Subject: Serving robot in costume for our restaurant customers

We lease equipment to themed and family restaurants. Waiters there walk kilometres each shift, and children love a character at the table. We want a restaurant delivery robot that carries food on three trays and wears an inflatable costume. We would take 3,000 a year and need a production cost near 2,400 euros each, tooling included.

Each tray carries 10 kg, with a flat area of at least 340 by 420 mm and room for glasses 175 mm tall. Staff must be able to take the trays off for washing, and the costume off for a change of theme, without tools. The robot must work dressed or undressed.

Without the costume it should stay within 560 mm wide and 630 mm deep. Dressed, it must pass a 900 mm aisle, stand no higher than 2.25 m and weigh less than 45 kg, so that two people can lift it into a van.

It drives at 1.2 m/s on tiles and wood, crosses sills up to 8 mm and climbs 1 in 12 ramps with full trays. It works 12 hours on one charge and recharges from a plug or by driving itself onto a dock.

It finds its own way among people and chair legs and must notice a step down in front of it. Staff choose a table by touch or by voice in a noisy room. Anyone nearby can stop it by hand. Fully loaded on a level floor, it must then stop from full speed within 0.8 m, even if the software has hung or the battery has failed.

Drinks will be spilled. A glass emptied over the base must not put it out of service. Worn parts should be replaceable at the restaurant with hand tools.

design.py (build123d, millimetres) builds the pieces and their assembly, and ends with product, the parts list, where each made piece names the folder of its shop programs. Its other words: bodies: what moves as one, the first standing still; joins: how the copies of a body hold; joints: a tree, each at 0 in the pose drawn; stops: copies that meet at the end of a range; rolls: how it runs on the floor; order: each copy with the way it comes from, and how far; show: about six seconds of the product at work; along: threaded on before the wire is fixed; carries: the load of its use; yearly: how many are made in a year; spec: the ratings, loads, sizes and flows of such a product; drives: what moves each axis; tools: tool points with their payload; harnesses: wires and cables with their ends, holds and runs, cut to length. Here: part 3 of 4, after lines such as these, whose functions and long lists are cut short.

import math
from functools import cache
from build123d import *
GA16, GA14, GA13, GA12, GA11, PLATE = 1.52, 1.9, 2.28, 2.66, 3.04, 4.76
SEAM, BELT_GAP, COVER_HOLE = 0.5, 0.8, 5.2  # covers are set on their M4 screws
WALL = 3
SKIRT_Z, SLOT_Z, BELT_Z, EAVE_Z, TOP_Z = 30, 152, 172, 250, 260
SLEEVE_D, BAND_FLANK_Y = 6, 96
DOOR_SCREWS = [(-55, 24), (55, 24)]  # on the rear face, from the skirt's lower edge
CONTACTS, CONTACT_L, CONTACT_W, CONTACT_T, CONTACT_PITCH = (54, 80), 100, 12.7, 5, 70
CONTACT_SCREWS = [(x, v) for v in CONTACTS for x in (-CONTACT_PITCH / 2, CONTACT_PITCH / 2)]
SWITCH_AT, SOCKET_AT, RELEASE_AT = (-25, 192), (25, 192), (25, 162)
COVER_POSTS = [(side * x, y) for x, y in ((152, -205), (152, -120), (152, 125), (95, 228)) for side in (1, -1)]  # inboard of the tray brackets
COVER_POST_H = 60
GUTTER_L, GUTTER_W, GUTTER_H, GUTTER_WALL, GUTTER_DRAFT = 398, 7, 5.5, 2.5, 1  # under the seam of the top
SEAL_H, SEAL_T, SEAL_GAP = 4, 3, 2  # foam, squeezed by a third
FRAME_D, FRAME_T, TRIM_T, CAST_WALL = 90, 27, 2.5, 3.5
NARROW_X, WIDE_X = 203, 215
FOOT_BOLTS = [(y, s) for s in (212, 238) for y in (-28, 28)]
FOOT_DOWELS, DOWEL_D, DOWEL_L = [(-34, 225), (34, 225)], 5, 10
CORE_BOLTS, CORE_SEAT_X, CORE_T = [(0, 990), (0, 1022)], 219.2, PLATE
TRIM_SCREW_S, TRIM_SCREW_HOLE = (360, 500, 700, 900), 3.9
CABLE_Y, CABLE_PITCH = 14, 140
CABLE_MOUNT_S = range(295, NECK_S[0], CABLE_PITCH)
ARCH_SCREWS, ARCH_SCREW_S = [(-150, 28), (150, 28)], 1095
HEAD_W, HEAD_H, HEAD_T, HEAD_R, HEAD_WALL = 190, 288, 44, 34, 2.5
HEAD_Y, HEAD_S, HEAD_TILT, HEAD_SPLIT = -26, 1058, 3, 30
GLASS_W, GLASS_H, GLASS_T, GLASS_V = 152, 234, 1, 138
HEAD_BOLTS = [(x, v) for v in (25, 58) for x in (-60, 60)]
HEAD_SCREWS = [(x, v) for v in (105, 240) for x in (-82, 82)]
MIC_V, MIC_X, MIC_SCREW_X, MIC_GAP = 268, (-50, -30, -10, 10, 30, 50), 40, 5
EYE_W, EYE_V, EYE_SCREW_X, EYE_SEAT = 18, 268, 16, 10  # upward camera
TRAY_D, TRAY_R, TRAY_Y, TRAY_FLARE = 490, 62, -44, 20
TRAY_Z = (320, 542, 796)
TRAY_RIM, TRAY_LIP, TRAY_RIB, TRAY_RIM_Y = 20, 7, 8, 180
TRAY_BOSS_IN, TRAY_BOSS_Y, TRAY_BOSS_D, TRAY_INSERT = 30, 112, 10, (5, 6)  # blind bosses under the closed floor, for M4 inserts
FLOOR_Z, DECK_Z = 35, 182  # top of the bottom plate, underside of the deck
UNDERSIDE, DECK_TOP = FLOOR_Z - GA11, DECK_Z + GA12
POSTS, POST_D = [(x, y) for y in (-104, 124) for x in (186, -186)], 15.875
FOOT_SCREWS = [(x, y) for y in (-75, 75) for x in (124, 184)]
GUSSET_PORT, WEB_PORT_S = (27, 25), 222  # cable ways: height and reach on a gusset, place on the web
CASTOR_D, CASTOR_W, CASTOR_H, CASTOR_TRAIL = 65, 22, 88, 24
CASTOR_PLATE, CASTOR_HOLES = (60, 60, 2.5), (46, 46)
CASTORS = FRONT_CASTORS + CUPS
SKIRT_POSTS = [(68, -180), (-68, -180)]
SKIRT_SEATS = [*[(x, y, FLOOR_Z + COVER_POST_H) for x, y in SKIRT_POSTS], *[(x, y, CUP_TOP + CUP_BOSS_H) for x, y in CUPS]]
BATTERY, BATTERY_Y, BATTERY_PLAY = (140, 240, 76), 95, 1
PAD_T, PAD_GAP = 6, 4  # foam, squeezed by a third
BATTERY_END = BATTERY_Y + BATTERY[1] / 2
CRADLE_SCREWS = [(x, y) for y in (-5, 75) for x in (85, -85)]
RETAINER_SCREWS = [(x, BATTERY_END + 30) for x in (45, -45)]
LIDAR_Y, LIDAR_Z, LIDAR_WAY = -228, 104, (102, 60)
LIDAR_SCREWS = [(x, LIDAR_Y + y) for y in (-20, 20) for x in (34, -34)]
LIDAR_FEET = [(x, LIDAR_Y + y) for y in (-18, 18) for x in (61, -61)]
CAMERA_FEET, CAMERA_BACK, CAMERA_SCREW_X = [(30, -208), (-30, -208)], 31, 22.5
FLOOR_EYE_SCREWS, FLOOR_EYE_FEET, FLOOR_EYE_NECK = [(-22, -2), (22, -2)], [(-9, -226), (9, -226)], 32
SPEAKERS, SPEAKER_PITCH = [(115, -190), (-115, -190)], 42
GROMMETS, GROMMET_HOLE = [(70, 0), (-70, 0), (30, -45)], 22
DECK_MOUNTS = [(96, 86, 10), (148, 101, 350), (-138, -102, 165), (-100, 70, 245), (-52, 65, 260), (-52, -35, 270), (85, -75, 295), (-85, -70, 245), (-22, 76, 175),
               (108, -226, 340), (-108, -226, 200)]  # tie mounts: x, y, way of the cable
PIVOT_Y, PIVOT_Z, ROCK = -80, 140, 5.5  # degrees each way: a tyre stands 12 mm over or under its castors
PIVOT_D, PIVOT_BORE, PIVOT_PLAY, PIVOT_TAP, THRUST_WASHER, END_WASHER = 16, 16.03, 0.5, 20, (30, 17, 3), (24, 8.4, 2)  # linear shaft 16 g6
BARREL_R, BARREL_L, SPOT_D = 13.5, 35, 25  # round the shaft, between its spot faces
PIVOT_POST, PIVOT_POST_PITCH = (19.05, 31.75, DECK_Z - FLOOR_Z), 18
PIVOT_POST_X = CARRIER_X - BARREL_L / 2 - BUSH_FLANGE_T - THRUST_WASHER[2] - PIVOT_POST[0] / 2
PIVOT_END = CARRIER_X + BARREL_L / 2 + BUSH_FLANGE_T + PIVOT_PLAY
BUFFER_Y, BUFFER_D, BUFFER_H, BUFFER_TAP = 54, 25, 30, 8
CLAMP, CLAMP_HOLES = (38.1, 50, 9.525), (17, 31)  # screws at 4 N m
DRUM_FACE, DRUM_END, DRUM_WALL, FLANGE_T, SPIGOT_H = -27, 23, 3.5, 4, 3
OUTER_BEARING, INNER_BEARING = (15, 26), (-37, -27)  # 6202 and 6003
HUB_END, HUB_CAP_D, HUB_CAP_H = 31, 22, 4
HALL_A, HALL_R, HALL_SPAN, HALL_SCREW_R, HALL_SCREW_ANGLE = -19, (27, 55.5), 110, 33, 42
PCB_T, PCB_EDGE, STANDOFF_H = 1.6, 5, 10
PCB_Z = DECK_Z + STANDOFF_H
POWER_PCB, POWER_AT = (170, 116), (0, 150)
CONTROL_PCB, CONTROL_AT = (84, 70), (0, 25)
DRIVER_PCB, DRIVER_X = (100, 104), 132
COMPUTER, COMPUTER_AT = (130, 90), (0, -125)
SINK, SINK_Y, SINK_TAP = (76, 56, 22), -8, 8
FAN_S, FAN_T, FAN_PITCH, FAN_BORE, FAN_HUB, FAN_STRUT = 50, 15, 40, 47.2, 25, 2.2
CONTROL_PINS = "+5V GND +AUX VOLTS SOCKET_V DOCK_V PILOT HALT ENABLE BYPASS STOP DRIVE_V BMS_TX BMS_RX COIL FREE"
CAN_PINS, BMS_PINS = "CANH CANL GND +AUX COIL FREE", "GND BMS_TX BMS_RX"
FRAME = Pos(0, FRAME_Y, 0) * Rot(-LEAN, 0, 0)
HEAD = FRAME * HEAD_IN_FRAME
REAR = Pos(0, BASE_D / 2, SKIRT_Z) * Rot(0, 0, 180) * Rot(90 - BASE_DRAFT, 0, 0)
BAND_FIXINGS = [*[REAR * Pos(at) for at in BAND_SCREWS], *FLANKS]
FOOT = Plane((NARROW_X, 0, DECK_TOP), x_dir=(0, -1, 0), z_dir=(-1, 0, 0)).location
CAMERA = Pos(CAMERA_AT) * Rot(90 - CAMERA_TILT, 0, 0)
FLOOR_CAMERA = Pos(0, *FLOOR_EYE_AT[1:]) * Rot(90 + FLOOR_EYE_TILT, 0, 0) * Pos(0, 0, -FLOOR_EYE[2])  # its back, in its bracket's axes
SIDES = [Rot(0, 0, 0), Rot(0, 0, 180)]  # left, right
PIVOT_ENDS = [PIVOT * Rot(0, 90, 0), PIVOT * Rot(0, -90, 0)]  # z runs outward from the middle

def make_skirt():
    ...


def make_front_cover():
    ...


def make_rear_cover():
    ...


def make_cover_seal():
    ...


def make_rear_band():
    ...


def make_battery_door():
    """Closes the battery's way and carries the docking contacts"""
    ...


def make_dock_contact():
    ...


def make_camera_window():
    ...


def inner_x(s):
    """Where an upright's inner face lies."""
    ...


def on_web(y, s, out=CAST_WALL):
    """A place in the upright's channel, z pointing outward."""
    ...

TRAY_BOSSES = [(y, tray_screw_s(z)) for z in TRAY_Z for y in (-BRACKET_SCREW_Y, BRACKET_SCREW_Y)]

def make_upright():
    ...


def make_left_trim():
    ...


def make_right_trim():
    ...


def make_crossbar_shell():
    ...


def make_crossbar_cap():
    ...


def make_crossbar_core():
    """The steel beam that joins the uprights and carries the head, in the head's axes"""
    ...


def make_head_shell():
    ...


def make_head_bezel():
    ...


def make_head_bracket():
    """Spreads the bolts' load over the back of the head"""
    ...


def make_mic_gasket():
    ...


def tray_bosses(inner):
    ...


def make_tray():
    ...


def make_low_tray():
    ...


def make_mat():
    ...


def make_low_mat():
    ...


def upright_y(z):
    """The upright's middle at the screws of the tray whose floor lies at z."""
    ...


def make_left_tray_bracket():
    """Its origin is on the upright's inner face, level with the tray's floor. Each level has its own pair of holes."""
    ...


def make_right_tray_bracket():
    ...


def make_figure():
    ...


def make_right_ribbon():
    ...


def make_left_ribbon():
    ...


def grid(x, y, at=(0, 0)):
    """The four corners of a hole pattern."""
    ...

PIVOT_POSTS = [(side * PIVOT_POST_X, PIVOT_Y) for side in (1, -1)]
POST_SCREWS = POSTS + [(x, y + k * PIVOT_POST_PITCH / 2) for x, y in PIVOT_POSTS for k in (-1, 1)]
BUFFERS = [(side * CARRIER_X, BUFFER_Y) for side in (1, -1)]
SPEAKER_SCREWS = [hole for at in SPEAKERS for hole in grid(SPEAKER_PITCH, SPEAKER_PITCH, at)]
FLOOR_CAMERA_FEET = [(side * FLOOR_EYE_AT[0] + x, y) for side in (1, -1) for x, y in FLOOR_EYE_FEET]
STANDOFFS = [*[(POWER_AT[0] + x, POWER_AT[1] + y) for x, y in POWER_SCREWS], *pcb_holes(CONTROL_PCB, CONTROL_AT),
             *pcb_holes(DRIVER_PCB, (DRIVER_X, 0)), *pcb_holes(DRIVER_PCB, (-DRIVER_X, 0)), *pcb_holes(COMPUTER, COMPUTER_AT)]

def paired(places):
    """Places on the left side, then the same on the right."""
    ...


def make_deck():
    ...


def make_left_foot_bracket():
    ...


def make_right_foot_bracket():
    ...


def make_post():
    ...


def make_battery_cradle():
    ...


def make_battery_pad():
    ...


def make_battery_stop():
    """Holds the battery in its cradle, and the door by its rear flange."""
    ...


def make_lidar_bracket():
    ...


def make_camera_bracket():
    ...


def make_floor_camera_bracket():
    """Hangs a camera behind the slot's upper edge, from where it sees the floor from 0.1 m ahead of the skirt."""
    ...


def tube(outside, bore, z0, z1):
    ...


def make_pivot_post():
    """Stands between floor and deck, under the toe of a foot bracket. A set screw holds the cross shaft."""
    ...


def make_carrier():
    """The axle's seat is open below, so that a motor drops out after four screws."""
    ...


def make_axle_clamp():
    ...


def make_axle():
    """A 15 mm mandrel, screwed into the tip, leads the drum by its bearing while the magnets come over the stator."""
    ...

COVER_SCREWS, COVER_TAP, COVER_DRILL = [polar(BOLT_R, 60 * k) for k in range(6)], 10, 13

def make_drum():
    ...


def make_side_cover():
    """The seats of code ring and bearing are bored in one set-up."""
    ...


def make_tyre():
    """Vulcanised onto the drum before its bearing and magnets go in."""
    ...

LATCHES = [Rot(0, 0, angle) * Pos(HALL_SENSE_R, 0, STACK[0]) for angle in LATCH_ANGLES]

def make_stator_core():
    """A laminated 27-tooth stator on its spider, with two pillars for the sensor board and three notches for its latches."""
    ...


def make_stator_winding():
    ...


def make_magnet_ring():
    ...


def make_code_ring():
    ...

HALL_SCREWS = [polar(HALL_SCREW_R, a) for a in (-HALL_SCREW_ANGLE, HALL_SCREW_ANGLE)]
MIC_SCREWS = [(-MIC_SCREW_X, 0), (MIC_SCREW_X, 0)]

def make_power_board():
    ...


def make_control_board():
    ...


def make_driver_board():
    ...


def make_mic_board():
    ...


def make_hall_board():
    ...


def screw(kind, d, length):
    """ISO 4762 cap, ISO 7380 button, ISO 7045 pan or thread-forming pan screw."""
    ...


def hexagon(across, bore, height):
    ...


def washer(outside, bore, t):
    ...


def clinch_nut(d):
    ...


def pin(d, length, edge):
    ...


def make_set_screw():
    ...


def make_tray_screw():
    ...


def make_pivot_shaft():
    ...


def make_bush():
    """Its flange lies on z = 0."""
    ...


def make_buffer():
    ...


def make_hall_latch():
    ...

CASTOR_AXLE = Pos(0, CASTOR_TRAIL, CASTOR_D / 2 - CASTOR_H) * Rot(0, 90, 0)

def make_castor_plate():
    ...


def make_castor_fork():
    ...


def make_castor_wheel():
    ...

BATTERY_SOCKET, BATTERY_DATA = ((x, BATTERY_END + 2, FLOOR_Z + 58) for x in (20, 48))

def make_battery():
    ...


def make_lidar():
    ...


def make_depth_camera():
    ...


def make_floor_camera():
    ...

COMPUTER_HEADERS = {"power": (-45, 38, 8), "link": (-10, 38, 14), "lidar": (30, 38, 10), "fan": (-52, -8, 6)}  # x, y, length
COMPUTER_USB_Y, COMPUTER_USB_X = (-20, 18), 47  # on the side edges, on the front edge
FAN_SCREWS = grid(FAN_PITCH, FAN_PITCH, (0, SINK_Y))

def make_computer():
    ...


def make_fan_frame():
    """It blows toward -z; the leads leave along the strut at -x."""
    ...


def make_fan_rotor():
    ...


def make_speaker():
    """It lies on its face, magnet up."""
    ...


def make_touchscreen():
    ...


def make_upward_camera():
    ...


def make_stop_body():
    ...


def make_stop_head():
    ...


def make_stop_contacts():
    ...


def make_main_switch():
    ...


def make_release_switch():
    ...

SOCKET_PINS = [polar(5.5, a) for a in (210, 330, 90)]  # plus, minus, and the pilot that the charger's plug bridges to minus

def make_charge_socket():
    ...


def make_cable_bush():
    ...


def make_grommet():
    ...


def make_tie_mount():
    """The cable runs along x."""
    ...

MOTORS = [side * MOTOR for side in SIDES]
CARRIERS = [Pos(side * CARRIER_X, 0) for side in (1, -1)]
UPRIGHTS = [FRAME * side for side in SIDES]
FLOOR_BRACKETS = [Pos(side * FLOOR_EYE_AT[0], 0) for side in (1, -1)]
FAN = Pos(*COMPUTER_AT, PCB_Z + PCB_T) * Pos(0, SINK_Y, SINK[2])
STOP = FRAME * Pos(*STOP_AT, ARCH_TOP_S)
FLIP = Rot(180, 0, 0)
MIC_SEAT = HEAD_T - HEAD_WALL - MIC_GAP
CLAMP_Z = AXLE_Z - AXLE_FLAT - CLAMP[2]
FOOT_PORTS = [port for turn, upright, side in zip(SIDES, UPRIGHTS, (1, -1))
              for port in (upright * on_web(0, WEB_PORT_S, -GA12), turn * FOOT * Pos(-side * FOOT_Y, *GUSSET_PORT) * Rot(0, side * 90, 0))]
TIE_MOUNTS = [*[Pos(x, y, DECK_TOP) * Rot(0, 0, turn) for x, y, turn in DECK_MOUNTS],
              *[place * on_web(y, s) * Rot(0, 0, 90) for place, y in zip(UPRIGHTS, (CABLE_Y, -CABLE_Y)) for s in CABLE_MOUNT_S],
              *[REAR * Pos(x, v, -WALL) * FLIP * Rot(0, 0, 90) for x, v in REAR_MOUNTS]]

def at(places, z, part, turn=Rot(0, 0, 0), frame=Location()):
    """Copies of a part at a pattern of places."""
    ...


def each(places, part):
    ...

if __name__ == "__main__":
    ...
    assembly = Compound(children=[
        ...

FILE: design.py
        *at(CASTORS, CASTOR_H, make_castor_plate()),  # Castor plate
        *at(CASTORS, CASTOR_H, make_castor_fork()),  # Castor fork
        *at(CASTORS, CASTOR_H, make_castor_wheel(), CASTOR_AXLE),  # Castor wheel
        *at([hole for c in CASTORS for hole in grid(*CASTOR_HOLES, c)], CASTOR_H - CASTOR_PLATE[2], screw("button", 6, 12), FLIP),  # Castor screw
        *at(POSTS, FLOOR_Z, make_post()),  # Post
        *at(PIVOT_POSTS, FLOOR_Z, make_pivot_post()),  # Pivot post
        *at(POST_SCREWS, UNDERSIDE, screw("button", 6, 14), FLIP),  # Floor screw
        PIVOT_ENDS[0] * make_pivot_shaft(),  # Pivot shaft-1
        *at(PIVOT_POSTS, PIVOT_Z, make_set_screw(), Rot(90, 0, 0) * Pos(0, 0, PIVOT_D / 2 + 8)),  # Set screw
        *each([half * Pos(0, 0, PIVOT_POST_X + PIVOT_POST[0] / 2) for half in PIVOT_ENDS], washer(*THRUST_WASHER)),  # Thrust washer
        *each([half * Pos(0, 0, PIVOT_END) for half in PIVOT_ENDS], washer(*END_WASHER)),  # End washer
        *each([half * Pos(0, 0, PIVOT_END + END_WASHER[2]) for half in PIVOT_ENDS], screw("button", 8, 16)),  # Shaft screw
        *each([Pos(x, y) * seat for x, y in BUFFERS for seat in (Pos(0, 0, FLOOR_Z), Pos(0, 0, DECK_Z) * FLIP)], make_buffer()),  # Buffer
        *each([Pos(x, y) * seat for x, y in BUFFERS for seat in (Pos(0, 0, UNDERSIDE) * FLIP, Pos(0, 0, DECK_TOP))], screw("button", 6, 10)),  # Buffer screw
        *each(CARRIERS, make_carrier()),  # Carrier
        *each([carrier * half * Pos(0, 0, BARREL_L / 2) for carrier in CARRIERS for half in PIVOT_ENDS], make_bush()),  # Bush

        *each([carrier * Pos(0, 0, CLAMP_Z) for carrier in CARRIERS], make_axle_clamp()),  # Axle clamp
        *[copy for carrier in CARRIERS for copy in at(grid(*CLAMP_HOLES), CLAMP_Z, screw("cap", 6, 20), FLIP, carrier)],  # Clamp screw
        *each(MOTORS, make_axle()),  # Axle
        *each(MOTORS, make_cable_bush()),  # Cable bush
        *each(MOTORS, make_stator_core()),  # Stator core
        *each(MOTORS, make_stator_winding()),  # Stator winding
        *each([motor * Pos(0, 0, HALL_A) * FLIP for motor in MOTORS], make_hall_board()),  # Hall board
        *each([motor * latch for motor in MOTORS for latch in LATCHES], make_hall_latch()),  # Hall latch
        *[copy for motor in MOTORS for copy in at(HALL_SCREWS, HALL_A - PCB_T, screw("pan", 2.5, 6), FLIP, motor)],  # Hall screw
        *each(MOTORS, make_drum()),  # Drum
        *each([motor * Pos(0, 0, HUB_END - HUB_CAP_H) for motor in MOTORS], pin(HUB_CAP_D + 0.2, HUB_CAP_H, 0.4)),  # Hub cap
        *each(MOTORS, make_tyre()),  # Tyre
        *each(MOTORS, make_magnet_ring()),  # Magnet ring
        *each(MOTORS, make_side_cover()),  # Side cover
        *each(MOTORS, make_code_ring()),  # Code ring
        *[copy for motor in MOTORS for copy in at(COVER_SCREWS, DRUM_FACE - FLANGE_T, screw("button", 4, 12), FLIP, motor)],  # Motor screw
        *each([motor * Pos(0, 0, OUTER_BEARING[0]) for motor in MOTORS], tube(21.4, 15, 0, 11)),  # Drum bearing inner
        *each([motor * Pos(0, 0, OUTER_BEARING[0]) for motor in MOTORS], tube(35, 21.6, 0, 11)),  # Drum bearing outer
        *each([motor * Pos(0, 0, INNER_BEARING[0]) for motor in MOTORS], tube(22.8, 17, 0, 10)),  # Cover bearing inner
        *each([motor * Pos(0, 0, INNER_BEARING[0]) for motor in MOTORS], tube(35, 23, 0, 10)),  # Cover bearing outer
        Pos(0, 0, FLOOR_Z) * make_battery_cradle(),  # Battery cradle-1
        *at(CRADLE_SCREWS, FLOOR_Z + GA16, clinch_nut(4)),  # Cradle nut
        *at(CRADLE_SCREWS, UNDERSIDE, screw("button", 4, 8), FLIP),  # Cradle screw
        Pos(0, BATTERY_END - BATTERY[1] - PAD_GAP, FLOOR_Z + 59) * Rot(-90, 0, 0) * make_battery_pad(),  # Battery pad-1
        Location() * make_battery(),  # Battery-1
        Location() * make_battery_stop(),  # Battery stop-1
        *at(RETAINER_SCREWS, FLOOR_Z + GA14, screw("button", 4, 8)),  # Battery stop screw
        *at(DOOR_SCREWS, -WALL - GA14, clinch_nut(4), FLIP, REAR),  # Door nut
        Pos(0, 0, UNDERSIDE - GA14) * make_lidar_bracket(),  # Lidar bracket-1
        *at(LIDAR_FEET, UNDERSIDE - GA14, screw("button", 4, 8), FLIP),  # Lidar bracket screw
        *at(LIDAR_SCREWS, LIDAR_Z - GA14, clinch_nut(3), FLIP),  # Lidar nut
        Pos(0, LIDAR_Y, LIDAR_Z) * make_lidar(),  # Lidar-1
        *at(LIDAR_SCREWS, LIDAR_Z + 3, screw("pan", 3, 8)),  # Lidar screw
        Location() * make_skirt(),  # Skirt-1
        *at(SKIRT_POSTS, FLOOR_Z, hexagon(7, 4, COVER_POST_H)),  # Skirt post
        *at(SKIRT_POSTS, UNDERSIDE, screw("button", 4, 10), FLIP),  # Skirt post screw
        *each([Pos(x, y, z + WALL) for x, y, z in SKIRT_SEATS], screw("button", 4, 10)),  # Skirt screw
        Location() * make_deck(),  # Deck-1
        *at(POST_SCREWS, DECK_TOP, screw("button", 6, 14)),  # Deck screw
        *at(SPEAKER_SCREWS, DECK_Z, clinch_nut(3), FLIP),  # Speaker nut
        *at(CAMERA_FEET + FLOOR_CAMERA_FEET, DECK_Z, clinch_nut(4), FLIP),  # Camera bracket nut
        *each([place * Pos(0, 0, -WALL - GA12) * FLIP for place in BAND_FIXINGS], clinch_nut(4)),  # Band nut
        *at(paired(FOOT_SCREWS), DECK_Z, clinch_nut(6), FLIP),  # Gusset nut
        FOOT * make_left_foot_bracket(),  # Left foot bracket-1
        SIDES[1] * FOOT * make_right_foot_bracket(),  # Right foot bracket-1
        *at(paired(FOOT_SCREWS), DECK_TOP + GA12, screw("button", 6, 10)),  # Gusset screw
        *each([place * on_web(y, s, -GA12) * FLIP for place in UPRIGHTS for y, s in FOOT_BOLTS], clinch_nut(6)),  # Foot nut
        *at(STANDOFFS, DECK_Z, tube(4.2, 3, 0, STANDOFF_H)),  # Standoff
        *at(STANDOFFS, PCB_Z + PCB_T, screw("pan", 3, 6)),  # Board screw
        *each([*[Pos(x, y, DECK_Z) for x, y in GROMMETS], *FOOT_PORTS], make_grommet()),  # Grommet
        *each(TIE_MOUNTS, make_tie_mount()),  # Tie mount
        Pos(*POWER_AT, PCB_Z) * make_power_board(),  # Power board-1
        Pos(*CONTROL_AT, PCB_Z) * make_control_board(),  # Control board-1
        *each([side * Pos(DRIVER_X, 0, PCB_Z) for side in SIDES], make_driver_board()),  # Driver board
        Pos(*COMPUTER_AT, PCB_Z) * make_computer(),  # Computer-1
        FAN * make_fan_frame(),  # Fan frame-1
        FAN * make_fan_rotor(),  # Fan rotor-1
        *at(grid(FAN_PITCH, FAN_PITCH), FAN_T, screw("button", 4, 20), frame=FAN),  # Fan screw
        *at(SPEAKERS, DECK_TOP, make_speaker()),  # Speaker
        *at(SPEAKER_SCREWS, DECK_TOP + 2, screw("pan", 3, 8)),  # Speaker screw
        Location() * make_camera_bracket(),  # Camera bracket-1
        *at(CAMERA_FEET + FLOOR_CAMERA_FEET, DECK_TOP + GA16, screw("button", 4, 8)),  # Camera bracket screw
        CAMERA * Pos(0, 0, -CAMERA_BACK) * make_depth_camera(),  # Depth camera-1
        *at([(-CAMERA_SCREW_X, 0), (CAMERA_SCREW_X, 0)], -CAMERA_BACK - GA16, screw("pan", 3, 6), FLIP, CAMERA),  # Depth camera screw
        *each(FLOOR_BRACKETS, make_floor_camera_bracket()),  # Floor camera bracket
        *each([place * FLOOR_CAMERA for place in FLOOR_BRACKETS], make_floor_camera()),  # Floor camera
        *[copy for place in FLOOR_BRACKETS for copy in at(FLOOR_EYE_SCREWS, -GA16, screw("pan", 3, 6), FLIP, place * FLOOR_CAMERA)],  # Floor camera screw
        *at(COVER_POSTS, DECK_TOP, hexagon(7, 4, COVER_POST_H)),  # Cover post
        *at(COVER_POSTS, DECK_Z, screw("button", 4, 10), FLIP),  # Cover post screw
        Location() * make_front_cover(),  # Front cover-1
        Pos(0, -SEAM / 2, TOP_Z - WALL) * Rot(GUTTER_DRAFT - 90, 0, 0) * Pos(0, SEAL_H / 2 + 0.1) * make_cover_seal(),  # Cover seal-1
        Location() * make_rear_cover(),  # Rear cover-1
        *at(COVER_POSTS, DECK_TOP + COVER_POST_H + WALL, screw("button", 4, 10)),  # Top cover screw
        CAMERA * make_camera_window(),  # Camera window-1
        Location() * make_rear_band(),  # Rear band-1
        *each(BAND_FIXINGS, screw("button", 4, 8)),  # Band screw
        REAR * Pos(SWITCH_AT) * make_main_switch(),  # Main switch-1
        REAR * Pos(RELEASE_AT) * make_release_switch(),  # Release switch-1
        REAR * Pos(*SOCKET_AT, -WALL) * make_charge_socket(),  # Charge socket-1
        REAR * Pos(SOCKET_AT) * hexagon(23, 20, 2),  # Charge socket nut-1
        REAR * make_battery_door(),  # Battery door-1
        *at(DOOR_SCREWS, 0, screw("button", 4, 8), frame=REAR),  # Door screw
        *at([(0, v) for v in CONTACTS], 0, make_dock_contact(), frame=REAR),  # Dock contact
        *at(CONTACT_SCREWS, -WALL, tube(SLEEVE_D, 4.3, 0, WALL), frame=REAR),  # Contact sleeve
        *at(CONTACT_SCREWS, -WALL, screw("button", 4, 8), FLIP, REAR),  # Contact screw
        *each(UPRIGHTS, make_upright()),  # Upright
        *each([place * on_web(y, s) for place in UPRIGHTS for y, s in FOOT_BOLTS], screw("cap", 6, 12)),  # Foot screw
        *each([place * on_web(y, s, -GA12 - 1.5) for place in UPRIGHTS for y, s in FOOT_DOWELS], pin(DOWEL_D, DOWEL_L, 0.5)),  # Foot dowel
        FRAME * make_left_trim(),  # Left trim-1
        FRAME * make_right_trim(),  # Right trim-1
        *each([place * on_web(0, s, 0) * FLIP for place in UPRIGHTS for s in TRIM_SCREW_S], screw("tapping", 3.5, 13)),  # Trim screw
        FRAME * make_crossbar_shell(),  # Crossbar shell-1
        HEAD * make_crossbar_core(),  # Crossbar core-1
        *each([place * on_web(y, s, CORE_SEAT_X + CORE_T - NARROW_X) for place in UPRIGHTS for y, s in CORE_BOLTS], screw("button", 6, 16)),  # Core screw
        *at(HEAD_BOLTS, -TRIM_T - CORE_T, clinch_nut(5), FLIP, HEAD),  # Head nut
        FRAME * make_crossbar_cap(),  # Crossbar cap-1
        *at(ARCH_SCREWS, ARCH_SCREW_S - TRIM_T, screw("tapping", 3.5, 13), FLIP, FRAME),  # Crossbar screw
        STOP * make_stop_body(),  # Stop button body-1
        STOP * make_stop_head(),  # Stop button head-1
        STOP * tube(20, 16, -TRIM_T - 4, -TRIM_T),  # Stop button nut-1
        STOP * make_stop_contacts(),  # Stop button contacts-1
        HEAD * make_head_shell(),  # Head shell-1
        HEAD * Pos(0, 0, HEAD_WALL) * make_head_bracket(),  # Head bracket-1
        *at(HEAD_BOLTS, HEAD_WALL + GA14, screw("button", 5, 14), frame=HEAD),  # Head bolt
        HEAD * Pos(0, EYE_V, EYE_SEAT) * make_upward_camera(),  # Upward camera-1
        *at([(-EYE_SCREW_X, EYE_V), (EYE_SCREW_X, EYE_V)], EYE_SEAT + 2.5, screw("tapping", 2.9, 9.5), frame=HEAD),  # Upward camera screw
        HEAD * make_head_bezel(),  # Head bezel-1
        HEAD * Pos(0, GLASS_V, HEAD_T) * make_touchscreen(),  # Touchscreen-1
        *at([(x, MIC_V) for x in MIC_X], MIC_SEAT, make_mic_gasket(), frame=HEAD),  # Mic gasket
        HEAD * Pos(0, MIC_V, MIC_SEAT) * FLIP * make_mic_board(),  # Mic board-1
        *at([(x, MIC_V) for x, _ in MIC_SCREWS], MIC_SEAT - PCB_T, screw("tapping", 2.2, 6.5), FLIP, HEAD),  # Mic screw
        *at(HEAD_SCREWS, HEAD_SPLIT - 2, tube(4, 3, -5, 0), FLIP, HEAD),  # Head insert
        *at(HEAD_SCREWS, HEAD_SPLIT - 4, screw("pan", 3, 8), FLIP, HEAD),  # Head screw
        *each([Pos(inner_x(z), upright_y(z), z) for z in TRAY_Z], make_left_tray_bracket()),  # Left tray bracket
        *each([Pos(-inner_x(z), upright_y(z), z) for z in TRAY_Z], make_right_tray_bracket()),  # Right tray bracket
        *each([place * on_web(y, s, -GA13) * FLIP for place in UPRIGHTS for y, s in TRAY_BOSSES], screw("button", 5, 10)),  # Tray bracket screw
        Pos(0, TRAY_Y, TRAY_Z[0]) * make_low_tray(),  # Low tray-1
        *each([Pos(0, TRAY_Y, z) for z in TRAY_Z[1:]], make_tray()),  # Tray
        *[copy for z in TRAY_Z for copy in at(tray_bosses(inner_x(z)), z - WALL - TRAY_RIB, tube(TRAY_INSERT[0], 4, -TRAY_INSERT[1], 0), FLIP, Pos(0, TRAY_Y))],  # Tray insert
        *[copy for z in TRAY_Z for copy in at(tray_bosses(inner_x(z)), z - WALL - TRAY_RIB - GA13, make_tray_screw(), FLIP, Pos(0, TRAY_Y))],  # Tray screw
        Pos(0, TRAY_Y, TRAY_Z[0]) * make_low_mat(),  # Low mat-1
        *each([Pos(0, TRAY_Y, z) for z in TRAY_Z[1:]], make_mat()),  # Mat
        Location() * make_figure(),  # Inflatable figure-1
        FRAME * make_left_ribbon(),  # Left ribbon-1
        FRAME * make_right_ribbon(),  # Right ribbon-1
    ])


# ---------------------------------------------------------------- pieces, joints and order

DARK, BLACK, PALE, COAT = "#3b3e43 plastic", "#17171a plastic", "#bdbcc2 paint", "#1c1c1f paint"
MADE = {
    "Bottom plate": ("structural steel S355", COAT), "Deck": ("steel DC01", COAT), "Post": ("aluminium 6061-T6", "aluminium"), "Castor cup": ("aluminium A380", "aluminium"),
    "Pivot post": ("aluminium 6061-T6", "aluminium"), "Carrier": ("aluminium A380", "aluminium"), "Axle clamp": ("mild steel S235", "zinc steel"), "Axle": ("steel C45", "blackened steel"),
    "Drum": ("aluminium A380", "aluminium"), "Side cover": ("aluminium A380", COAT), "Tyre": ("rubber NR", "black rubber"),
    "Left foot bracket": ("structural steel S355", "zinc steel"), "Right foot bracket": ("structural steel S355", "zinc steel"), "Battery pad": ("foam", "black foam"),
    "Battery cradle": ("steel DC01", "zinc steel"), "Battery stop": ("steel DC01", "zinc steel"), "Lidar bracket": ("steel DC01", "zinc steel"), "Camera bracket": ("steel DC01", "zinc steel"),
    "Floor camera bracket": ("steel DC01", "zinc steel"), "Cover seal": ("foam", "black foam"),
    "Skirt": ("ABS", DARK), "Front cover": ("ABS", DARK), "Rear cover": ("ABS", DARK), "Rear band": ("ABS", PALE), "Battery door": ("ABS V0", DARK), "Dock contact": ("brass C360", "nickel"),
    "Camera window": ("acrylic", "#08080c plastic"), "Upright": ("aluminium A380", COAT), "Left trim": ("ABS", PALE), "Right trim": ("ABS", PALE),
    "Crossbar shell": ("ABS", "#1c1c1f plastic"), "Crossbar core": ("mild steel S235", "zinc steel"), "Crossbar cap": ("ABS", PALE),
    "Head shell": ("PC-ABS", DARK), "Head bezel": ("PC-ABS", "#0e0e12 plastic"), "Head bracket": ("steel DC01", "zinc steel"), "Mic gasket": ("foam", "black foam"),
    "Left tray bracket": ("steel DC01", COAT), "Right tray bracket": ("steel DC01", COAT), "Tray": ("PC-ABS", BLACK), "Low tray": ("PC-ABS", BLACK),
    "Mat": ("silicone", "#242328 rubber"), "Low mat": ("silicone", "#242328 rubber"),
    **{f"{name} board": ("FR4", "green") for name in ("Power", "Control", "Driver", "Hall", "Mic")},
}
# The screws of motors, clamps, pivot, buffers, castors, posts and frame have a DIN 267-28 locking patch, which these names leave out
STANDARD = {
    "ISO7380 M4x8": ["Cradle screw", "Lidar bracket screw", "Camera bracket screw", "Battery stop screw", "Band screw", "Door screw", "Contact screw"],
    "ISO7380 M4x10": ["Cover post screw", "Top cover screw", "Skirt screw", "Skirt post screw"], "ISO7380 M4x12": ["Motor screw"], "ISO7380 M4x20": ["Fan screw"], "ISO7380 M5x10": ["Cup screw", "Tray bracket screw"],
    "ISO7380 M5x14": ["Head bolt"], "ISO7380 M6x10": ["Buffer screw", "Gusset screw"], "ISO7380 M6x12": ["Castor screw"],
    "ISO7380 M6x14": ["Floor screw", "Deck screw"], "ISO7380 M6x16": ["Core screw"], "ISO7380 M8x16": ["Shaft screw"], "ISO4026 M6x8": ["Set screw"], "ISO7089 M16": ["Thrust washer"],
    "ISO4762 M6x12": ["Foot screw"], "ISO4762 M6x20": ["Clamp screw"], "ISO7045 M2.5x6": ["Hall screw"],
    "ISO7045 M3x6": ["Board screw", "Depth camera screw", "Floor camera screw"], "ISO7045 M3x8": ["Head screw", "Lidar screw", "Speaker screw"],
    "TAPPING 2.2x6.5": ["Mic screw"], "TAPPING 2.9x9.5": ["Upward camera screw"], "TAPPING 3.5x13": ["Trim screw", "Crossbar screw"],
    "CLINCH M3": ["Lidar nut", "Speaker nut"], "CLINCH M4": ["Lidar bracket nut", "Battery stop nut", "Cradle nut", "Door nut", "Camera bracket nut", "Band nut"],
    "CLINCH M5": ["Head nut"], "CLINCH M6": ["Foot nut", "Gusset nut"], "STANDOFF M3x10": ["Standoff"], "INSERT M3x5": ["Head insert"], "INSERT M4x6": ["Tray insert"], "ISO2338 5x10": ["Foot dowel"],
    "BEARING 6202": ["Drum bearing inner", "Drum bearing outer"], "BEARING 6003": ["Cover bearing inner", "Cover bearing outer"],  # sealed, 2RS
}
BLACK_SCREWS = ("Top cover screw", "Door screw", "Tray bracket screw", "Trim screw", "Crossbar screw", "Head screw")


def unit(name, material, finish, grams, **more):
    return {"bought": name, "material": material, "finish": finish, "grams": grams, **more}


def thread(d, pitch, places, z0, z1, male=False):
    return [{"male": male, "d": d, "pitch": pitch, "from": [x, y, z0], "to": [x, y, z1]} for x, y in places]


def point(place, *local):
    return [round(v, 2) for v in (place * Pos(*local)).position]


def way(place, *local):
    return [round(v, 5) for v in (place * Pos(*local)).position - place.position]


def names(piece, last, first=1):
    return [f"{piece}-{k}" for k in range(first, last + 1)]


def share(piece, count, k):
    """The copies that belong to the k-th of several like units."""
    return names(piece, count * k, count * (k - 1) + 1)


CASTOR = "swivel castor, top plate 60 x 60, 65 x 22 rubber, 45 kg"
STATOR = "wound stator of a frameless brushless hub motor 102 x 25, 27 teeth, 24 V 250 W, 6.5 N m at 6 A"
STOP_BUTTON = "latching mushroom emergency stop switch, 16 mm hole, 2 NC, 5 A, for a 2.5 mm panel"
SOCKET = "GX20 charging socket, 3 pins, 10 A, for a 3 mm panel"
AXIAL_FAN = "axial fan 50 x 50 x 15, 12 V, 21 m3/h"
UNITS = {
    "Castor plate": unit(CASTOR, "zinc steel", "zinc steel", 110), "Castor fork": unit(CASTOR, "zinc steel", "zinc steel", 140), "Castor wheel": unit(CASTOR, "rubber", "grey", 65),
    "Bush": unit("flanged composite bush 16 x 18 x 12, flange 24", "steel, lined with bronze and PTFE", "steel", 6.3),
    "Pivot shaft": unit(f"linear shaft 16 g6 x {2 * PIVOT_END:g}, hardened, ground and chromed, both ends tapped M8", "hardened shaft steel", "chrome", 480,
                        threads=[hole for side in (1, -1) for hole in thread(8, 1.25, [(0, 0)], side * PIVOT_END, side * (PIVOT_END - PIVOT_TAP))]),
    "End washer": unit("large or penny washer ISO7093 M8, 24 x 2, zinc steel", "mild steel", "zinc steel", 6.2),
    "Buffer": unit("rubber stop buffer 25 x 30, one tapped hole M6", "rubber NR", "black rubber", 26, threads=thread(6, 1, [(0, 0)], 0, BUFFER_TAP)),
    "Hall latch": unit("Hall latch DRV5013ADQLPG, TO-92, switches at 5 mT at most", "epoxy", "black plastic", 0.1),
    "Hub cap": unit("sealing end cap 22 x 4, NBR", "rubber NBR", "black rubber", 2),
    "Stator core": unit(STATOR, "electrical steel", "steel", 760, threads=thread(2.5, 0.45, HALL_SCREWS, HALL_A, HALL_A + 7)),
    "Stator winding": unit(STATOR, "copper", "copper", 300),
    "Magnet ring": unit("rotor ring 114 x 25 with 30 NdFeB magnets N40H", "steel", "nickel", 350),
    "Code ring": unit("reflective code ring 108 x 84, 2048 lines, track true to its rim", "aluminium", "chrome", 29),
    "Battery": unit("lithium-ion battery pack 25.2 V 25.6 Ah, with 20 A fuse, protection board (BMS), thermistor and data port", "abs", "#2a4f8f plastic", 4500),
    "Lidar": unit("2D time-of-flight lidar, 20 m, 5 V 2 W", "pc", "black plastic", 190),
    "Depth camera": unit("stereo depth camera 90 x 25 x 25, USB 5 V 2.5 W", "aluminium", "aluminium", 75, threads=thread(3, 0.5, [(-CAMERA_SCREW_X, 0), (CAMERA_SCREW_X, 0)], 0, 7)),
    "Floor camera": unit("time-of-flight depth camera 60 x 16 x 12, field 100 x 60 degrees, with lead, USB 5 V 1.2 W", "aluminium", "black anodised aluminium", 22, threads=thread(3, 0.5, FLOOR_EYE_SCREWS, 0, 6)),
    "Computer": unit("eight-core single-board computer with heat sink, Wi-Fi and 4G, 12 V 15 W", "aluminium", "black anodised aluminium", 240,
                     threads=thread(4, 0.7, FAN_SCREWS, PCB_T + SINK[2], PCB_T + SINK[2] - SINK_TAP)),
    "Fan frame": unit(AXIAL_FAN, "pbt, glass-filled", "black plastic", 18.6), "Fan rotor": unit(AXIAL_FAN, "pbt, glass-filled, on a steel ring magnet", "dark grey plastic", 12.8),
    "Speaker": unit("2 inch square-frame speaker, 4 ohm, 5 W", "zinc steel", "zinc steel", 106),
    "Touchscreen": unit("10.1 inch touchscreen with controller and USB hub, 12 V 6 W", "glass", "#10142a plastic", 480),
    "Upward camera": unit("infrared positioning camera module, USB 5 V 1 W", "pc", "black plastic", 15),
    "Stop button body": unit(STOP_BUTTON, "pa6", "yellow plastic", 5, threads=thread(16, 1, [(0, 0)], -9.5, -0.5, True)), "Stop button head": unit(STOP_BUTTON, "pa6", "red plastic", 6),
    "Stop button nut": unit(STOP_BUTTON, "pa6", "grey plastic", 1.5, threads=thread(16, 1, [(0, 0)], -TRIM_T - 4, -TRIM_T)), "Stop button contacts": unit(STOP_BUTTON, "pa6", "grey plastic", 5),
    "Main switch": unit("round rocker switch, hole 23, panel to 3 mm, on-off, 20 A 30 V DC", "pa6", "black plastic", 8.5),
    "Release switch": unit("round rocker switch, hole 15, panel to 3 mm, on-off, gold contacts, 0.1 A 30 V DC", "pa6", "black plastic", 3.1),
    "Tray screw": unit("knurled thumb screw M4 x 8, with collar, head 16 x 9.5", "stainless steel 303", "stainless steel", 8.4, threads=thread(4, 0.7, [(0, 0)], 0, -8, True)),
    "Charge socket": unit(SOCKET, "zinc alloy, nickel plated", "nickel", 19, threads=thread(20, 1, [(0, 0)], 0, 13, True)),
    "Charge socket nut": unit(SOCKET, "brass, nickel plated", "nickel", 2.4, threads=thread(20, 1, [(0, 0)], 0, 2)),
    **dict.fromkeys(("Cover post", "Skirt post"), unit("brass hex spacer M4, 60 long, tapped through", "brass", "brass", 18, threads=thread(4, 0.7, [(0, 0)], 0, COVER_POST_H))),
    "Contact sleeve": unit("brass spacer sleeve 6 x 4.3, 3 long", "brass", "brass", 0.35),
    "Cable bush": unit("split rubber strain-relief bush, hole 9, cable 6.2", "rubber", "black rubber", 0.6),
    "Grommet": unit("rubber grommet, hole 22, bore 18", "rubber", "black rubber", 1.2),
    "Tie mount": unit("self-adhesive cable tie mount 13 x 13", "pa6", "white plastic", 0.4),
    "Inflatable figure": unit("inflatable alien figure, 2 m, welded soft PVC film 0.2 mm, with valve", "soft PVC film", "#f0520a plastic", 750),
    "Left ribbon": unit("flat PP twine 14 mm, 1.9 m", "twine", "#d6c22c plastic", 6, flexible=True),
    "Right ribbon": unit("flat PP twine 14 mm, 2 m", "twine", "#d6c22c plastic", 6, flexible=True),
}

X, Y, Z, BACK_X, BACK_Y, BELOW = [1, 0, 0], [0, 1, 0], [0, 0, 1], [-1, 0, 0], [0, -1, 0], [0, 0, -1]
OUT_REAR, IN_REAR, OUT_HEAD, IN_HEAD, UP_FRAME, DOWN_FRAME = (way(place, 0, 0, k) for place in (REAR, HEAD, FRAME) for k in (1, -1))
DRIVES = [(1, "left", X, BACK_X), (2, "right", BACK_X, X)]  # number, side, outward, inward


def put(copies, source=None, travel=40):
    step = {"put": [copies] if isinstance(copies, str) else copies}
    return {**step, "from": source, "travel": travel} if source else step


def group(name, *steps):
    return {"group": name, "steps": list(steps)}


bodies, joints, joins, stops, order = {"frame": ["Bottom plate-1"], "stop button": ["Stop button head-1"], "fan": ["Fan rotor-1"]}, [], [], [], []

for k, side, outward, inward in DRIVES:
    own = lambda *pieces: [f"{piece}-{k}" for piece in pieces]
    bushes, latches = share("Bush", 2, k), share("Hall latch", 3, k)
    bodies[f"{side} carrier"] = (own("Carrier", "Axle clamp", "Axle", "Cable bush", "Stator core", "Stator winding", "Hall board", "Drum bearing inner", "Cover bearing inner", "Castor plate")
                                 + bushes + latches + share("Clamp screw", 4, k) + share("Hall screw", 2, k) + share("Castor screw", 4, k))
    bodies[f"{side} wheel"] = own("Drum", "Hub cap", "Tyre", "Magnet ring", "Side cover", "Code ring", "Drum bearing outer", "Cover bearing outer") + share("Motor screw", 6, k)
    joints += [{"name": f"{side} suspension", "type": "hinge", "on": "frame", "moves": f"{side} carrier", "at": point(CARRIERS[k - 1], 0, PIVOT_Y, PIVOT_Z), "axis": X, "range": [-ROCK, ROCK]},
               {"name": f"{side} wheel", "type": "hinge", "on": f"{side} carrier", "moves": f"{side} wheel", "at": point(MOTORS[k - 1], 0, 0, 0), "axis": X}]
    stops += [{"joint": f"{side} suspension", "at": angle, "between": [f"Carrier-{k}", buffer]} for angle, buffer in zip((-ROCK, ROCK), share("Buffer", 2, k))]
    joins += [[*own("Tyre", "Drum"), "overmould"], [*own("Magnet ring", "Drum"), "glue"], [*own("Code ring", "Side cover"), "glue"], [*own("Stator core", "Axle"), "press"],
              [*own("Drum bearing outer", "Drum"), "press"], [*own("Cover bearing outer", "Side cover"), "press"], [*own("Hub cap", "Drum"), "press"],
              [*own("Cable bush", "Axle"), "press"], *[[bush, f"Carrier-{k}", "press"] for bush in bushes],
              *[[latch, f"Hall board-{k}", "solder"] for latch in latches], *[[latch, f"Stator core-{k}", "glue"] for latch in latches], *[[dowel, f"Upright-{k}", "press"] for dowel in share("Foot dowel", 2, k)]]
    order += [
        group(f"{side} drum", put(own("Drum")), put(own("Tyre"), outward, 60), put(own("Drum bearing outer", "Drum bearing inner"), inward, 60), put(own("Magnet ring"), inward, 50)),
        group(f"{side} cover", put(own("Side cover")), put(own("Cover bearing outer", "Cover bearing inner"), outward), put(own("Code ring"), outward)),
        group(f"{side} sensors", put(own("Hall board")), put(latches, outward, 20)),
        group(f"{side} motor", put(own("Axle")), put(own("Stator core", "Stator winding"), outward, 50), put(f"@{side} sensors", inward, 70), put(share("Hall screw", 2, k), inward, 70),
              put(f"@{side} cover", inward, 70), put(f"@{side} drum", outward, 60), put(share("Motor screw", 6, k), inward), put(own("Hub cap"), outward), put(own("Cable bush"), inward)),
        group(f"{side} carrier", put(own("Carrier")), put(bushes[0], X), put(bushes[1], BACK_X)),
        group(f"{side} foot", put(f"{side.title()} foot bracket-1"), put(share("Foot nut", 4, k), inward, 20), put(f"Grommet-{2 * k + 2}", outward, 20), put(f"Grommet-{2 * k + 3}", Y, 20)),
    ]

for k, ((x, y), host) in enumerate(zip(CASTORS, ("left carrier", "right carrier", "frame", "frame")), 1):
    bodies[f"castor fork {k}"], bodies[f"castor wheel {k}"] = [f"Castor fork-{k}"], [f"Castor wheel-{k}"]
    joints += [{"name": f"castor swivel {k}", "type": "hinge", "on": host, "moves": f"castor fork {k}", "at": [x, y, CASTOR_H], "axis": Z},
               {"name": f"castor roll {k}", "type": "hinge", "on": f"castor fork {k}", "moves": f"castor wheel {k}", "at": [x, y + CASTOR_TRAIL, CASTOR_D / 2], "axis": X}]

joints += [{"name": "stop button", "type": "slide", "on": "frame", "moves": "stop button", "at": point(STOP, 0, 0, 27), "axis": DOWN_FRAME, "range": [0, 4]},
           {"name": "fan", "type": "hinge", "on": "frame", "moves": "fan", "at": point(FAN, 0, 0, 0), "axis": Z}]
LEFT_TIES, RIGHT_TIES, REAR_TIES = (len(DECK_MOUNTS) + 1 + k * len(CABLE_MOUNT_S) for k in range(3))  # the first mount of each
deck_mounts, rear_mounts = names("Tie mount", LEFT_TIES - 1), names("Tie mount", len(TIE_MOUNTS), REAR_TIES)
upright_mounts = [names("Tie mount", RIGHT_TIES - 1, LEFT_TIES), names("Tie mount", REAR_TIES - 1, RIGHT_TIES)]
TRAYS = ("Low tray-1", "Tray-1", "Tray-2")
TRAY_BRACKETS = [f"{side} tray bracket-{k}" for k in (1, 2, 3) for side in ("Left", "Right")]
UNDER_DECK = names("Standoff", len(STANDOFFS)) + names("Speaker nut", 8) + names("Camera bracket nut", 6) + names("Gusset nut", 8)
CLINCHED = {
    "Bottom plate-1": names("Lidar bracket nut", 4) + names("Battery stop nut", 2), "Deck-1": UNDER_DECK + names("Band nut", 4),
    "Battery cradle-1": names("Cradle nut", 4), "Battery stop-1": names("Door nut", 2), "Lidar bracket-1": names("Lidar nut", 4), "Crossbar core-1": names("Head nut", 4),
    "Left foot bracket-1": share("Foot nut", 4, 1), "Right foot bracket-1": share("Foot nut", 4, 2), "Head bezel-1": names("Head insert", 4),
    **{copy: share("Tray insert", 4, k) for k, copy in enumerate(TRAYS, 1)},
}
joins += [
    *[[copy, host, "press"] for host, copies in CLINCHED.items() for copy in copies], *[[copy, "Deck-1", "glue"] for copy in deck_mounts],
    *[[copy, f"Upright-{k}", "glue"] for k in (1, 2) for copy in upright_mounts[k - 1]], *[[copy, "Skirt-1", "glue"] for copy in rear_mounts],
    # Window, screen, gaskets, seal, pad and tie mounts stick by their adhesive tape
    *[[copy, "Head bezel-1", "glue"] for copy in names("Mic gasket", len(MIC_X))], ["Battery pad-1", "Battery cradle-1", "glue"], ["Cover seal-1", "Front cover-1", "glue"],
    ["Camera window-1", "Front cover-1", "glue"], ["Touchscreen-1", "Head bezel-1", "glue"], ["Main switch-1", "Rear band-1", "snap"], ["Release switch-1", "Rear band-1", "snap"],
    ["Battery-1", "Bottom plate-1", "rests"],  # with 1 mm of play in its cradle, pressed on the stop by the foam pad
    ["Low mat-1", "Low tray-1", "rests"], ["Mat-1", "Tray-1", "rests"], ["Mat-2", "Tray-2", "rests"],
    *[[f"{side.title()} ribbon-1", other, "tie"] for k, side, _, _ in DRIVES for other in (f"Upright-{k}", "Inflatable figure-1")],
]
order += [
    group("deck", put("Deck-1"), put(UNDER_DECK, BELOW), *[put(f"Band nut-{k}", way(place, 0, 0, -1), 20) for k, place in enumerate(BAND_FIXINGS, 1)], put(names("Grommet", len(GROMMETS)), Z),
          put(["Buffer-2", "Buffer-4"], BELOW), put(["Buffer screw-2", "Buffer screw-4"], Z), put("@left foot", Z), put("@right foot", Z), put(names("Gusset screw", 8), Z),
          put(deck_mounts, Z), put(names("Cover post", len(COVER_POSTS)), Z), put(names("Cover post screw", len(COVER_POSTS)), BELOW)),
    group("cradle", put("Battery cradle-1"), put(names("Cradle nut", 4), Z), put("Battery pad-1", Y)),
    group("battery stop", put("Battery stop-1"), put(names("Door nut", 2), IN_REAR, 20)),
    group("lidar", put("Lidar bracket-1"), put(names("Lidar nut", 4), BELOW), put("Lidar-1", Z), put(names("Lidar screw", 4), Z)),
    *[group(copy.lower(), put(copy), put(CLINCHED[copy], BELOW)) for copy in TRAYS],
    group("depth camera", put("Camera bracket-1"), put("Depth camera-1", way(CAMERA, 0, 0, 1)), put(names("Depth camera screw", 2), way(CAMERA, 0, 0, -1), 15)),
    *[group(f"floor camera {k}", put(f"Floor camera bracket-{k}"), put(f"Floor camera-{k}", way(FLOOR_CAMERA, 0, 0, 1)), put(share("Floor camera screw", 2, k), way(FLOOR_CAMERA, 0, 0, -1))) for k in (1, 2)],
    group("skirt", put("Skirt-1"), put(rear_mounts, IN_REAR)),
    group("front cover", put("Front cover-1"), put("Camera window-1", way(CAMERA, 0, 0, 1)), put("Cover seal-1", Z)),

    group("rear band", put("Rear band-1"), put("Main switch-1", OUT_REAR), put("Charge socket-1", IN_REAR), put("Charge socket nut-1", OUT_REAR), put("Release switch-1", OUT_REAR)),
    group("door", put("Battery door-1"), put(names("Dock contact", 2), OUT_REAR), put(names("Contact sleeve", 4), IN_REAR), put(names("Contact screw", 4), IN_REAR)),
    *[group(f"{side} upright", put(f"Upright-{k}"), put(share("Foot dowel", 2, k), inward), put(upright_mounts[k - 1], outward)) for k, side, outward, inward in DRIVES],
    group("core", put("Crossbar core-1"), put(names("Head nut", 4), IN_HEAD)),
    group("cap", put("Crossbar cap-1"), put(["Stop button body-1", "Stop button head-1"], UP_FRAME), put("Stop button nut-1", DOWN_FRAME), put("Stop button contacts-1", DOWN_FRAME)),
    group("face", put("Head bezel-1"), put(names("Head insert", 4), IN_HEAD), put("Touchscreen-1", OUT_HEAD), put(names("Mic gasket", len(MIC_X)), IN_HEAD), put("Mic board-1", IN_HEAD), put(names("Mic screw", 2), IN_HEAD)),
    put("Bottom plate-1"), put(names("Lidar bracket nut", 4), Z), put(names("Battery stop nut", 2), BELOW, 20),
    put(names("Castor cup", 2) + ["Buffer-1", "Buffer-3"] + names("Pivot post", 2), Z), put("Pivot shaft-1", X, 300),
    put(names("Cup screw", 6) + ["Buffer screw-1", "Buffer screw-3"] + names("Floor screw", 8, 5), BELOW, 20),
    *[put(copy, outward, 130) for k, side, outward, _ in DRIVES for copy in (f"Thrust washer-{k}", f"@{side} carrier", f"End washer-{k}", f"Shaft screw-{k}")],
    put(names("Set screw", 2), BACK_Y),  # once both end washers have placed the shaft, so that each carrier keeps its end play
    put(names("Post", 4) + names("Skirt post", 2), Z), put(names("Floor screw", 4) + names("Skirt post screw", 2), BELOW, 20),
    put("@cradle", Z), put(names("Cradle screw", 4), BELOW, 20), put("@skirt", Z, 170), put(names("Skirt screw", 4), Z, 90), put("@deck", Z), put(names("Deck screw", 8), Z),
    *[put([f"Castor {part}-{k}" for part in ("plate", "fork", "wheel")], BELOW, 70) for k in range(1, 5)], put(names("Castor screw", 16), BELOW, 100),
    put("@left motor", BELOW, 170), put("@right motor", BELOW, 170), put(names("Axle clamp", 2), BELOW, 60), put(names("Clamp screw", 8), BELOW, 70), put("@lidar", BELOW, 160), put(names("Lidar bracket screw", 4), BELOW, 20),
    put(["Power board-1", "Control board-1", "Driver board-1", "Driver board-2", "Computer-1"], Z, 80), put(names("Board screw", len(STANDOFFS)), Z),
    put(["Fan frame-1", "Fan rotor-1"], Z), put(names("Fan screw", 4), Z), put(names("Speaker", 2), Z), put(names("Speaker screw", 8), Z),
    put("@floor camera 1", Z), put("@floor camera 2", Z), put("@depth camera", Z), put(names("Camera bracket screw", 6), Z),
    *[step for k, side, outward, _ in DRIVES for step in (put(f"@{side} upright", outward, 90), put(share("Foot screw", 4, k), outward, 60))],
    put("Crossbar shell-1", UP_FRAME), put("@core", UP_FRAME, 180), put(share("Core screw", 2, 1), X), put(share("Core screw", 2, 2), BACK_X),
    put("@cap", UP_FRAME, 100), put(names("Crossbar screw", 2), DOWN_FRAME, 60),
    put("Head shell-1", OUT_HEAD, 70), put("Head bracket-1", OUT_HEAD), put(names("Head bolt", 4), OUT_HEAD), put("Upward camera-1", OUT_HEAD), put(names("Upward camera screw", 2), OUT_HEAD),
    put("@face", OUT_HEAD), put(names("Head screw", 4), IN_HEAD),
    put("Battery-1", Y, 320), put("@battery stop", Y, 80), {"put": names("Battery stop screw", 2), "path": [[0, 0, 45], [0, 90, 0]]}, put("@door", Y), put(names("Door screw", 2), OUT_REAR),
    put("@rear band", Y, 380), *[put(f"Band screw-{k}", way(place, 0, 0, 1)) for k, place in enumerate(BAND_FIXINGS, 1)],
    {"put": ["@front cover"], "path": [[0, -5, 6], [0, -300, 0]]}, {"put": ["Rear cover-1"], "path": [[0, 1, 12], [0, 300, 0]]}, put(names("Top cover screw", len(COVER_POSTS)), Z),
    *[step for k, side, outward, inward in DRIVES for step in (put(f"{side.title()} trim-1", outward), put(share("Trim screw", len(TRIM_SCREW_S), k), inward),
                                                               put(TRAY_BRACKETS[k - 1::2], inward), put(share("Tray bracket screw", 6, k), inward))],
    *[step for k, copy in enumerate(TRAYS, 1) for step in (put(f"@{copy.lower()}", BACK_Y, 500), put(share("Tray screw", 4, k), BELOW, 15))], put(["Low mat-1", "Mat-1", "Mat-2"], Z),
    {"put": ["Inflatable figure-1"], "path": [[0, 0, 150], [0, 150, 300], [0, 600, 0]]},
    {"put": ["Left ribbon-1"], "in_place": "tied"}, {"put": ["Right ribbon-1"], "in_place": "tied"},
]

# ---------------------------------------------------------------- wiring

# Rails: battery 25.2 V with its own 20 A fuse (AWG12), 15 A fuse, main switch (AWG14) -> +24V.
#   Relays K1 and K2 in series, with a precharge past K2 that K4 switches -> DRIVE, and a 7.5 A fuse to each motor driver (5 A; 6 A a phase in AWG18, 14 A peak).
#   3 A fuse -> +12V, 2.6 A (computer with its fan and sensors, screen, relays), +5V, 1 A (controller, speakers), and +AUX, 25.2 V behind 0.5 A,
#   which feeds the drivers' logic and gates through the CAN leads.
# Socket and dock charge through diodes, relay K3 and a 10 A fuse. The controller reads +24V, DRIVE, both inlets, and the BMS's current, charge and temperature;
#   the pilot pin in the charger's plug holds K1 off.
# Each hub motor's phases, Hall latches and encoder reach its driver through the hollow axle; the drivers hang on the controller's CAN.
# One contact of the stop button feeds COIL, the other tells the controller. COIL holds K1, K2 and K4, and through the CAN leads a gate on each driver,
#   which without it shuts the bridge and lets the brake come on.
# The brake is a 3.5 A sink across the rectified windings, which the wheel itself powers: laden, it stops the robot from 1.2 m/s in 0.53 m, at 1.45 m/s2.
#   It does not hold: on 5 degrees the laden robot creeps at 0.2 m/s, or 0.4 without a battery. The release switch on the back grounds FREE,
#   which shuts bridges and brakes, so that 15 N wheel it away. Firmware is left out
# Lidar, the three depth cameras, fan and screen hang on the computer; microphones and upward camera on the screen's USB hub.


def plug(board, ref, **more):
    return {"board": board, "ref": ref, **more}


def end(copy, by, place, at, out, row, **more):
    return {"on": copy, "by": by, "at": point(place, *at), "out": way(place, *out), "row": way(place, *row), **more}


def header(name, by):
    x, y, _ = COMPUTER_HEADERS[name]
    return end("Computer-1", by, ON_COMPUTER, (x, y, 7), Z, X)


def inline(by, place, at, out, mates, **more):
    """One half of a plug pair where two harnesses part."""
    return {"by": by, "at": point(place, *at), "out": way(place, *out), "row": way(place, *Z), "mates": mates, **more}


def tie(k, d):
    """A bundle d across on the k-th mount."""
    return {"tie": f"Tie mount-{k}", "at": point(TIE_MOUNTS[k - 1], 0, 0, 4.2 + d / 2), "along": way(TIE_MOUNTS[k - 1], *X)}


def pair(plus, size, amps, a=(1, 2), b=(1, 2), minus="GND", colours=("red", "black")):
    return [[net, f"a.{i}", f"b.{j}", f"{size} {colour}", amps] for net, i, j, colour in zip((plus, minus), a, b, colours)]


def straight(nets, size, amps=0.05, a="a", b="b"):
    """Pin to like pin."""
    colours = iter(3 * ("yellow", "green", "blue", "white", "grey", "violet"))
    return [[net, f"{a}.{k}", f"{b}.{k}", f"{size} {'red' if net[0] == '+' else 'black' if net == 'GND' else next(colours)}", amps] for k, net in enumerate(nets.split(), 1)]


def lead(name, after, a, b, via, wires, cover="twisted", **holds):
    """A harness with two ends; wires is their list, or one ready-made cable."""
    run = {"via": ["a", *via, "b"], **({"cover": cover} if cover else {})}
    conductors = {"cables": [{**wires, "from": "a", "to": "b"}]} if isinstance(wires, dict) else {"wires": wires}
    return {"name": name, "after": after, "ends": {"a": a, "b": b}, "holds": holds, "runs": [run], **conductors}


def up_the_frame(first, side, last):
    """From the window at an upright's foot over its mounts into the crossbar; last is the free length above them."""
    place = lambda x, y, s: point(FRAME, side * x, y, s)
    return [place(202, 0, WEB_PORT_S), place(222, 8, 250), f"t{first}", CABLE_PITCH + 2, place(222, CABLE_Y, 401), f"t{first + 1}",
            *[step for k in range(2, len(CABLE_MOUNT_S)) for step in (CABLE_PITCH, f"t{first + k}")], last, place(222, 20, 950), place(214, 26, 1000), place(213, 24, 1045), place(193, 12, 1078), place(150, 5, 1086)]


POWER, CONTROL, ON_DECK, ON_FRAME, ON_BAND = "Power board-1", "Control board-1", "Camera bracket screw-1", "Core screw-4", "Band screw-4"
ON_COMPUTER = Pos(*COMPUTER_AT, PCB_Z + PCB_T)
ON_SCREEN = HEAD * Pos(0, GLASS_V + 10, HEAD_T - 13)
ON_SOCKET = REAR * Pos(*SOCKET_AT, -WALL - 13.5)
MAST_PLUG, STOP_PLUG = (184, 26, 222), (44, 18, 1084)  # at the left upright's foot, in the crossbar
STOP_WIRES = (("+12V", 1, "orange"), ("COIL", 3, "yellow"), ("STOP", 2, "white"), ("GND", 4, "grey"))  # net, tab, colour

harnesses = [
    lead("Battery lead", ON_DECK, plug(POWER, "J1"), end("Battery-1", "XT60", Location(), BATTERY_SOCKET, Y, X, after="Battery-1"),
         [132, [0, 214, 243], [2, 245, 205], "tie", 80, [14, 260, 105]], pair("BAT", "AWG12 silicone", 12, (2, 1), (2, 1)), "sleeve", tie=tie(REAR_TIES, 9.8)),
    lead("Battery data lead", ON_DECK, plug(POWER, "J10"), end("Battery-1", "JST XH 3", Location(), BATTERY_DATA, Y, X, after="Battery-1"),
         [115, [56, 216, 212], [38, 236, 190], "tie", 95, [42, 258, 104]], straight(BMS_PINS, "AWG26"), tie=tie(REAR_TIES + 2, 2)),
    lead("Switch lead", "Charge socket nut-1", plug(POWER, "J2", keyed="the other gender", after=ON_BAND), end("Main switch-1", "spade 6.3", REAR * Pos(SWITCH_AT), (0, 0, -21), BELOW, Y, pitch=8),
         [115, [48, 188, 241], [68, 204, 242], [46, 218, 227]], pair("FUSED", "AWG14 silicone", 12, minus="+24V", colours=("red", "orange")), None),
    lead("Socket lead", "Charge socket nut-1", plug(POWER, "J5", after=ON_BAND),  # soldered on the bench
         end("Charge socket-1", "solder", ON_SOCKET, (0, 0, 0), BELOW, X, pins={str(k): point(ON_SOCKET, *at) for k, at in enumerate(SOCKET_PINS, 1)}),
         [95, [-60, 210, 236], [-38, 232, 230]], [*pair("SOCKET", "AWG18 silicone", 7.8), ["PILOT", "a.3", "b.3", "AWG22 silicone white", 0.01]]),
    lead("Release lead", "Release switch-1", plug(POWER, "J11", after=ON_BAND), end("Release switch-1", "solder", REAR * Pos(RELEASE_AT), (0, 0, -20), BELOW, Y, pitch=8),  # soldered on the bench
         [95, [-25, 232, 202], [-24, 214, 226]], pair("FREE", "AWG24", 0.01, colours=("blue", "black"))),
    {"name": "Dock lead", "after": ON_DECK,
     "ends": {"a": plug(POWER, "J6"),
              **{name: end(f"Contact screw-{k}", "ring M4", REAR, (CONTACT_PITCH / 2, v, -WALL), BACK_X, BELOW) for name, k, v in zip(("minus", "plus"), (2, 4), CONTACTS)}},
     "holds": {"fork": tie(REAR_TIES + 1, 4.6)},
     "runs": [{"via": ["a", 120, [-28, 208, 224], [-16, 230, 202], "fork"], "cover": "twisted"}, ["fork", 75, [-24, 248, 125], [-10, 256, 108], "plus"], ["fork", 100, [-30, 250, 112], [-10, 256, 84], "minus"]],
     "wires": [["DOCK", "a.1", "plus.1", "AWG18 silicone red", 7.8], ["GND", "a.2", "minus.1", "AWG18 silicone black", 7.8]]},
    lead("Left drive supply", ON_DECK, plug(POWER, "J3", keyed="either feed serves"), plug("Driver board-1", "J1"), [125, [105, 72, 240]], pair("DRIVE_L>DRIVE", "AWG16 silicone", 5, (2, 1), (2, 1))),
    lead("Right drive supply", ON_DECK, plug(POWER, "J4", keyed="either feed serves"), plug("Driver board-2", "J1"),
         [105, [30, 86, 230], "t9", 90, [-62, 84, 200], "t4", 150, [-116, 35, 218], [-138, -15, 236]], pair("DRIVE_R>DRIVE", "AWG16 silicone", 5, (2, 1), (2, 1)), t9=tie(9, 5.8), t4=tie(4, 5.8)),
    lead("Controller lead", ON_DECK, plug(POWER, "J8"), plug(CONTROL, "J1"), [85, [-15, 80, 226]], [*pair("+5V", "AWG24", 1), *straight(CONTROL_PINS, "AWG24", 0.15)[2:]], "bonded"),
    lead("Computer supply", ON_DECK, plug(POWER, "J7"), header("power", "JST XH 2"), [100, [8, 90, 214], [-20, 82, 208], "t5", 100, "t6", 70, [-48, -72, 215]], pair("+12V", "AWG22", 2), t5=tie(5, 3.1), t6=tie(6, 3.1)),
    lead("Fan lead", ON_DECK, header("fan", "JST PH 2"), end("Fan frame-1", "lead", FAN, (-FAN_S / 2, 0, 1.5), BACK_X, Y), [40], pair("+12V", "AWG26", 0.12)),
    lead("Computer link", ON_DECK, plug(CONTROL, "J4"), header("link", "JST PH 5"), [110, [-10, -45, 226]], straight("TX RX GND AUDIO_L AUDIO_R", "AWG26"), "bonded"),
    lead("Lidar lead", ON_DECK, header("lidar", "JST PH 4"), end("Lidar-1", "lead", Pos(0, LIDAR_Y, LIDAR_Z), (0, 28, 21), Y, X),
         [280, [30, -66, 224], [30, -45, 190], [28, -55, 150], [15, -120, 128]], straight("+5V GND LIDAR_TX LIDAR_RX", "AWG26", 0.4), "sleeve"),
    lead("Depth camera cable", ON_DECK, end("Computer-1", "USB-A", ON_COMPUTER, (COMPUTER[0] / 2 + 1, COMPUTER_USB_Y[0], 4), X, Y), end("Depth camera-1", "USB-C", CAMERA, (45, 0, 12.5 - CAMERA_BACK), X, Z),
         [185, [120, -148, 212], [135, -185, 232], [110, -228, 234]], {"kind": "USB cable", "d": 3.5, "amps": 0.5}, None),
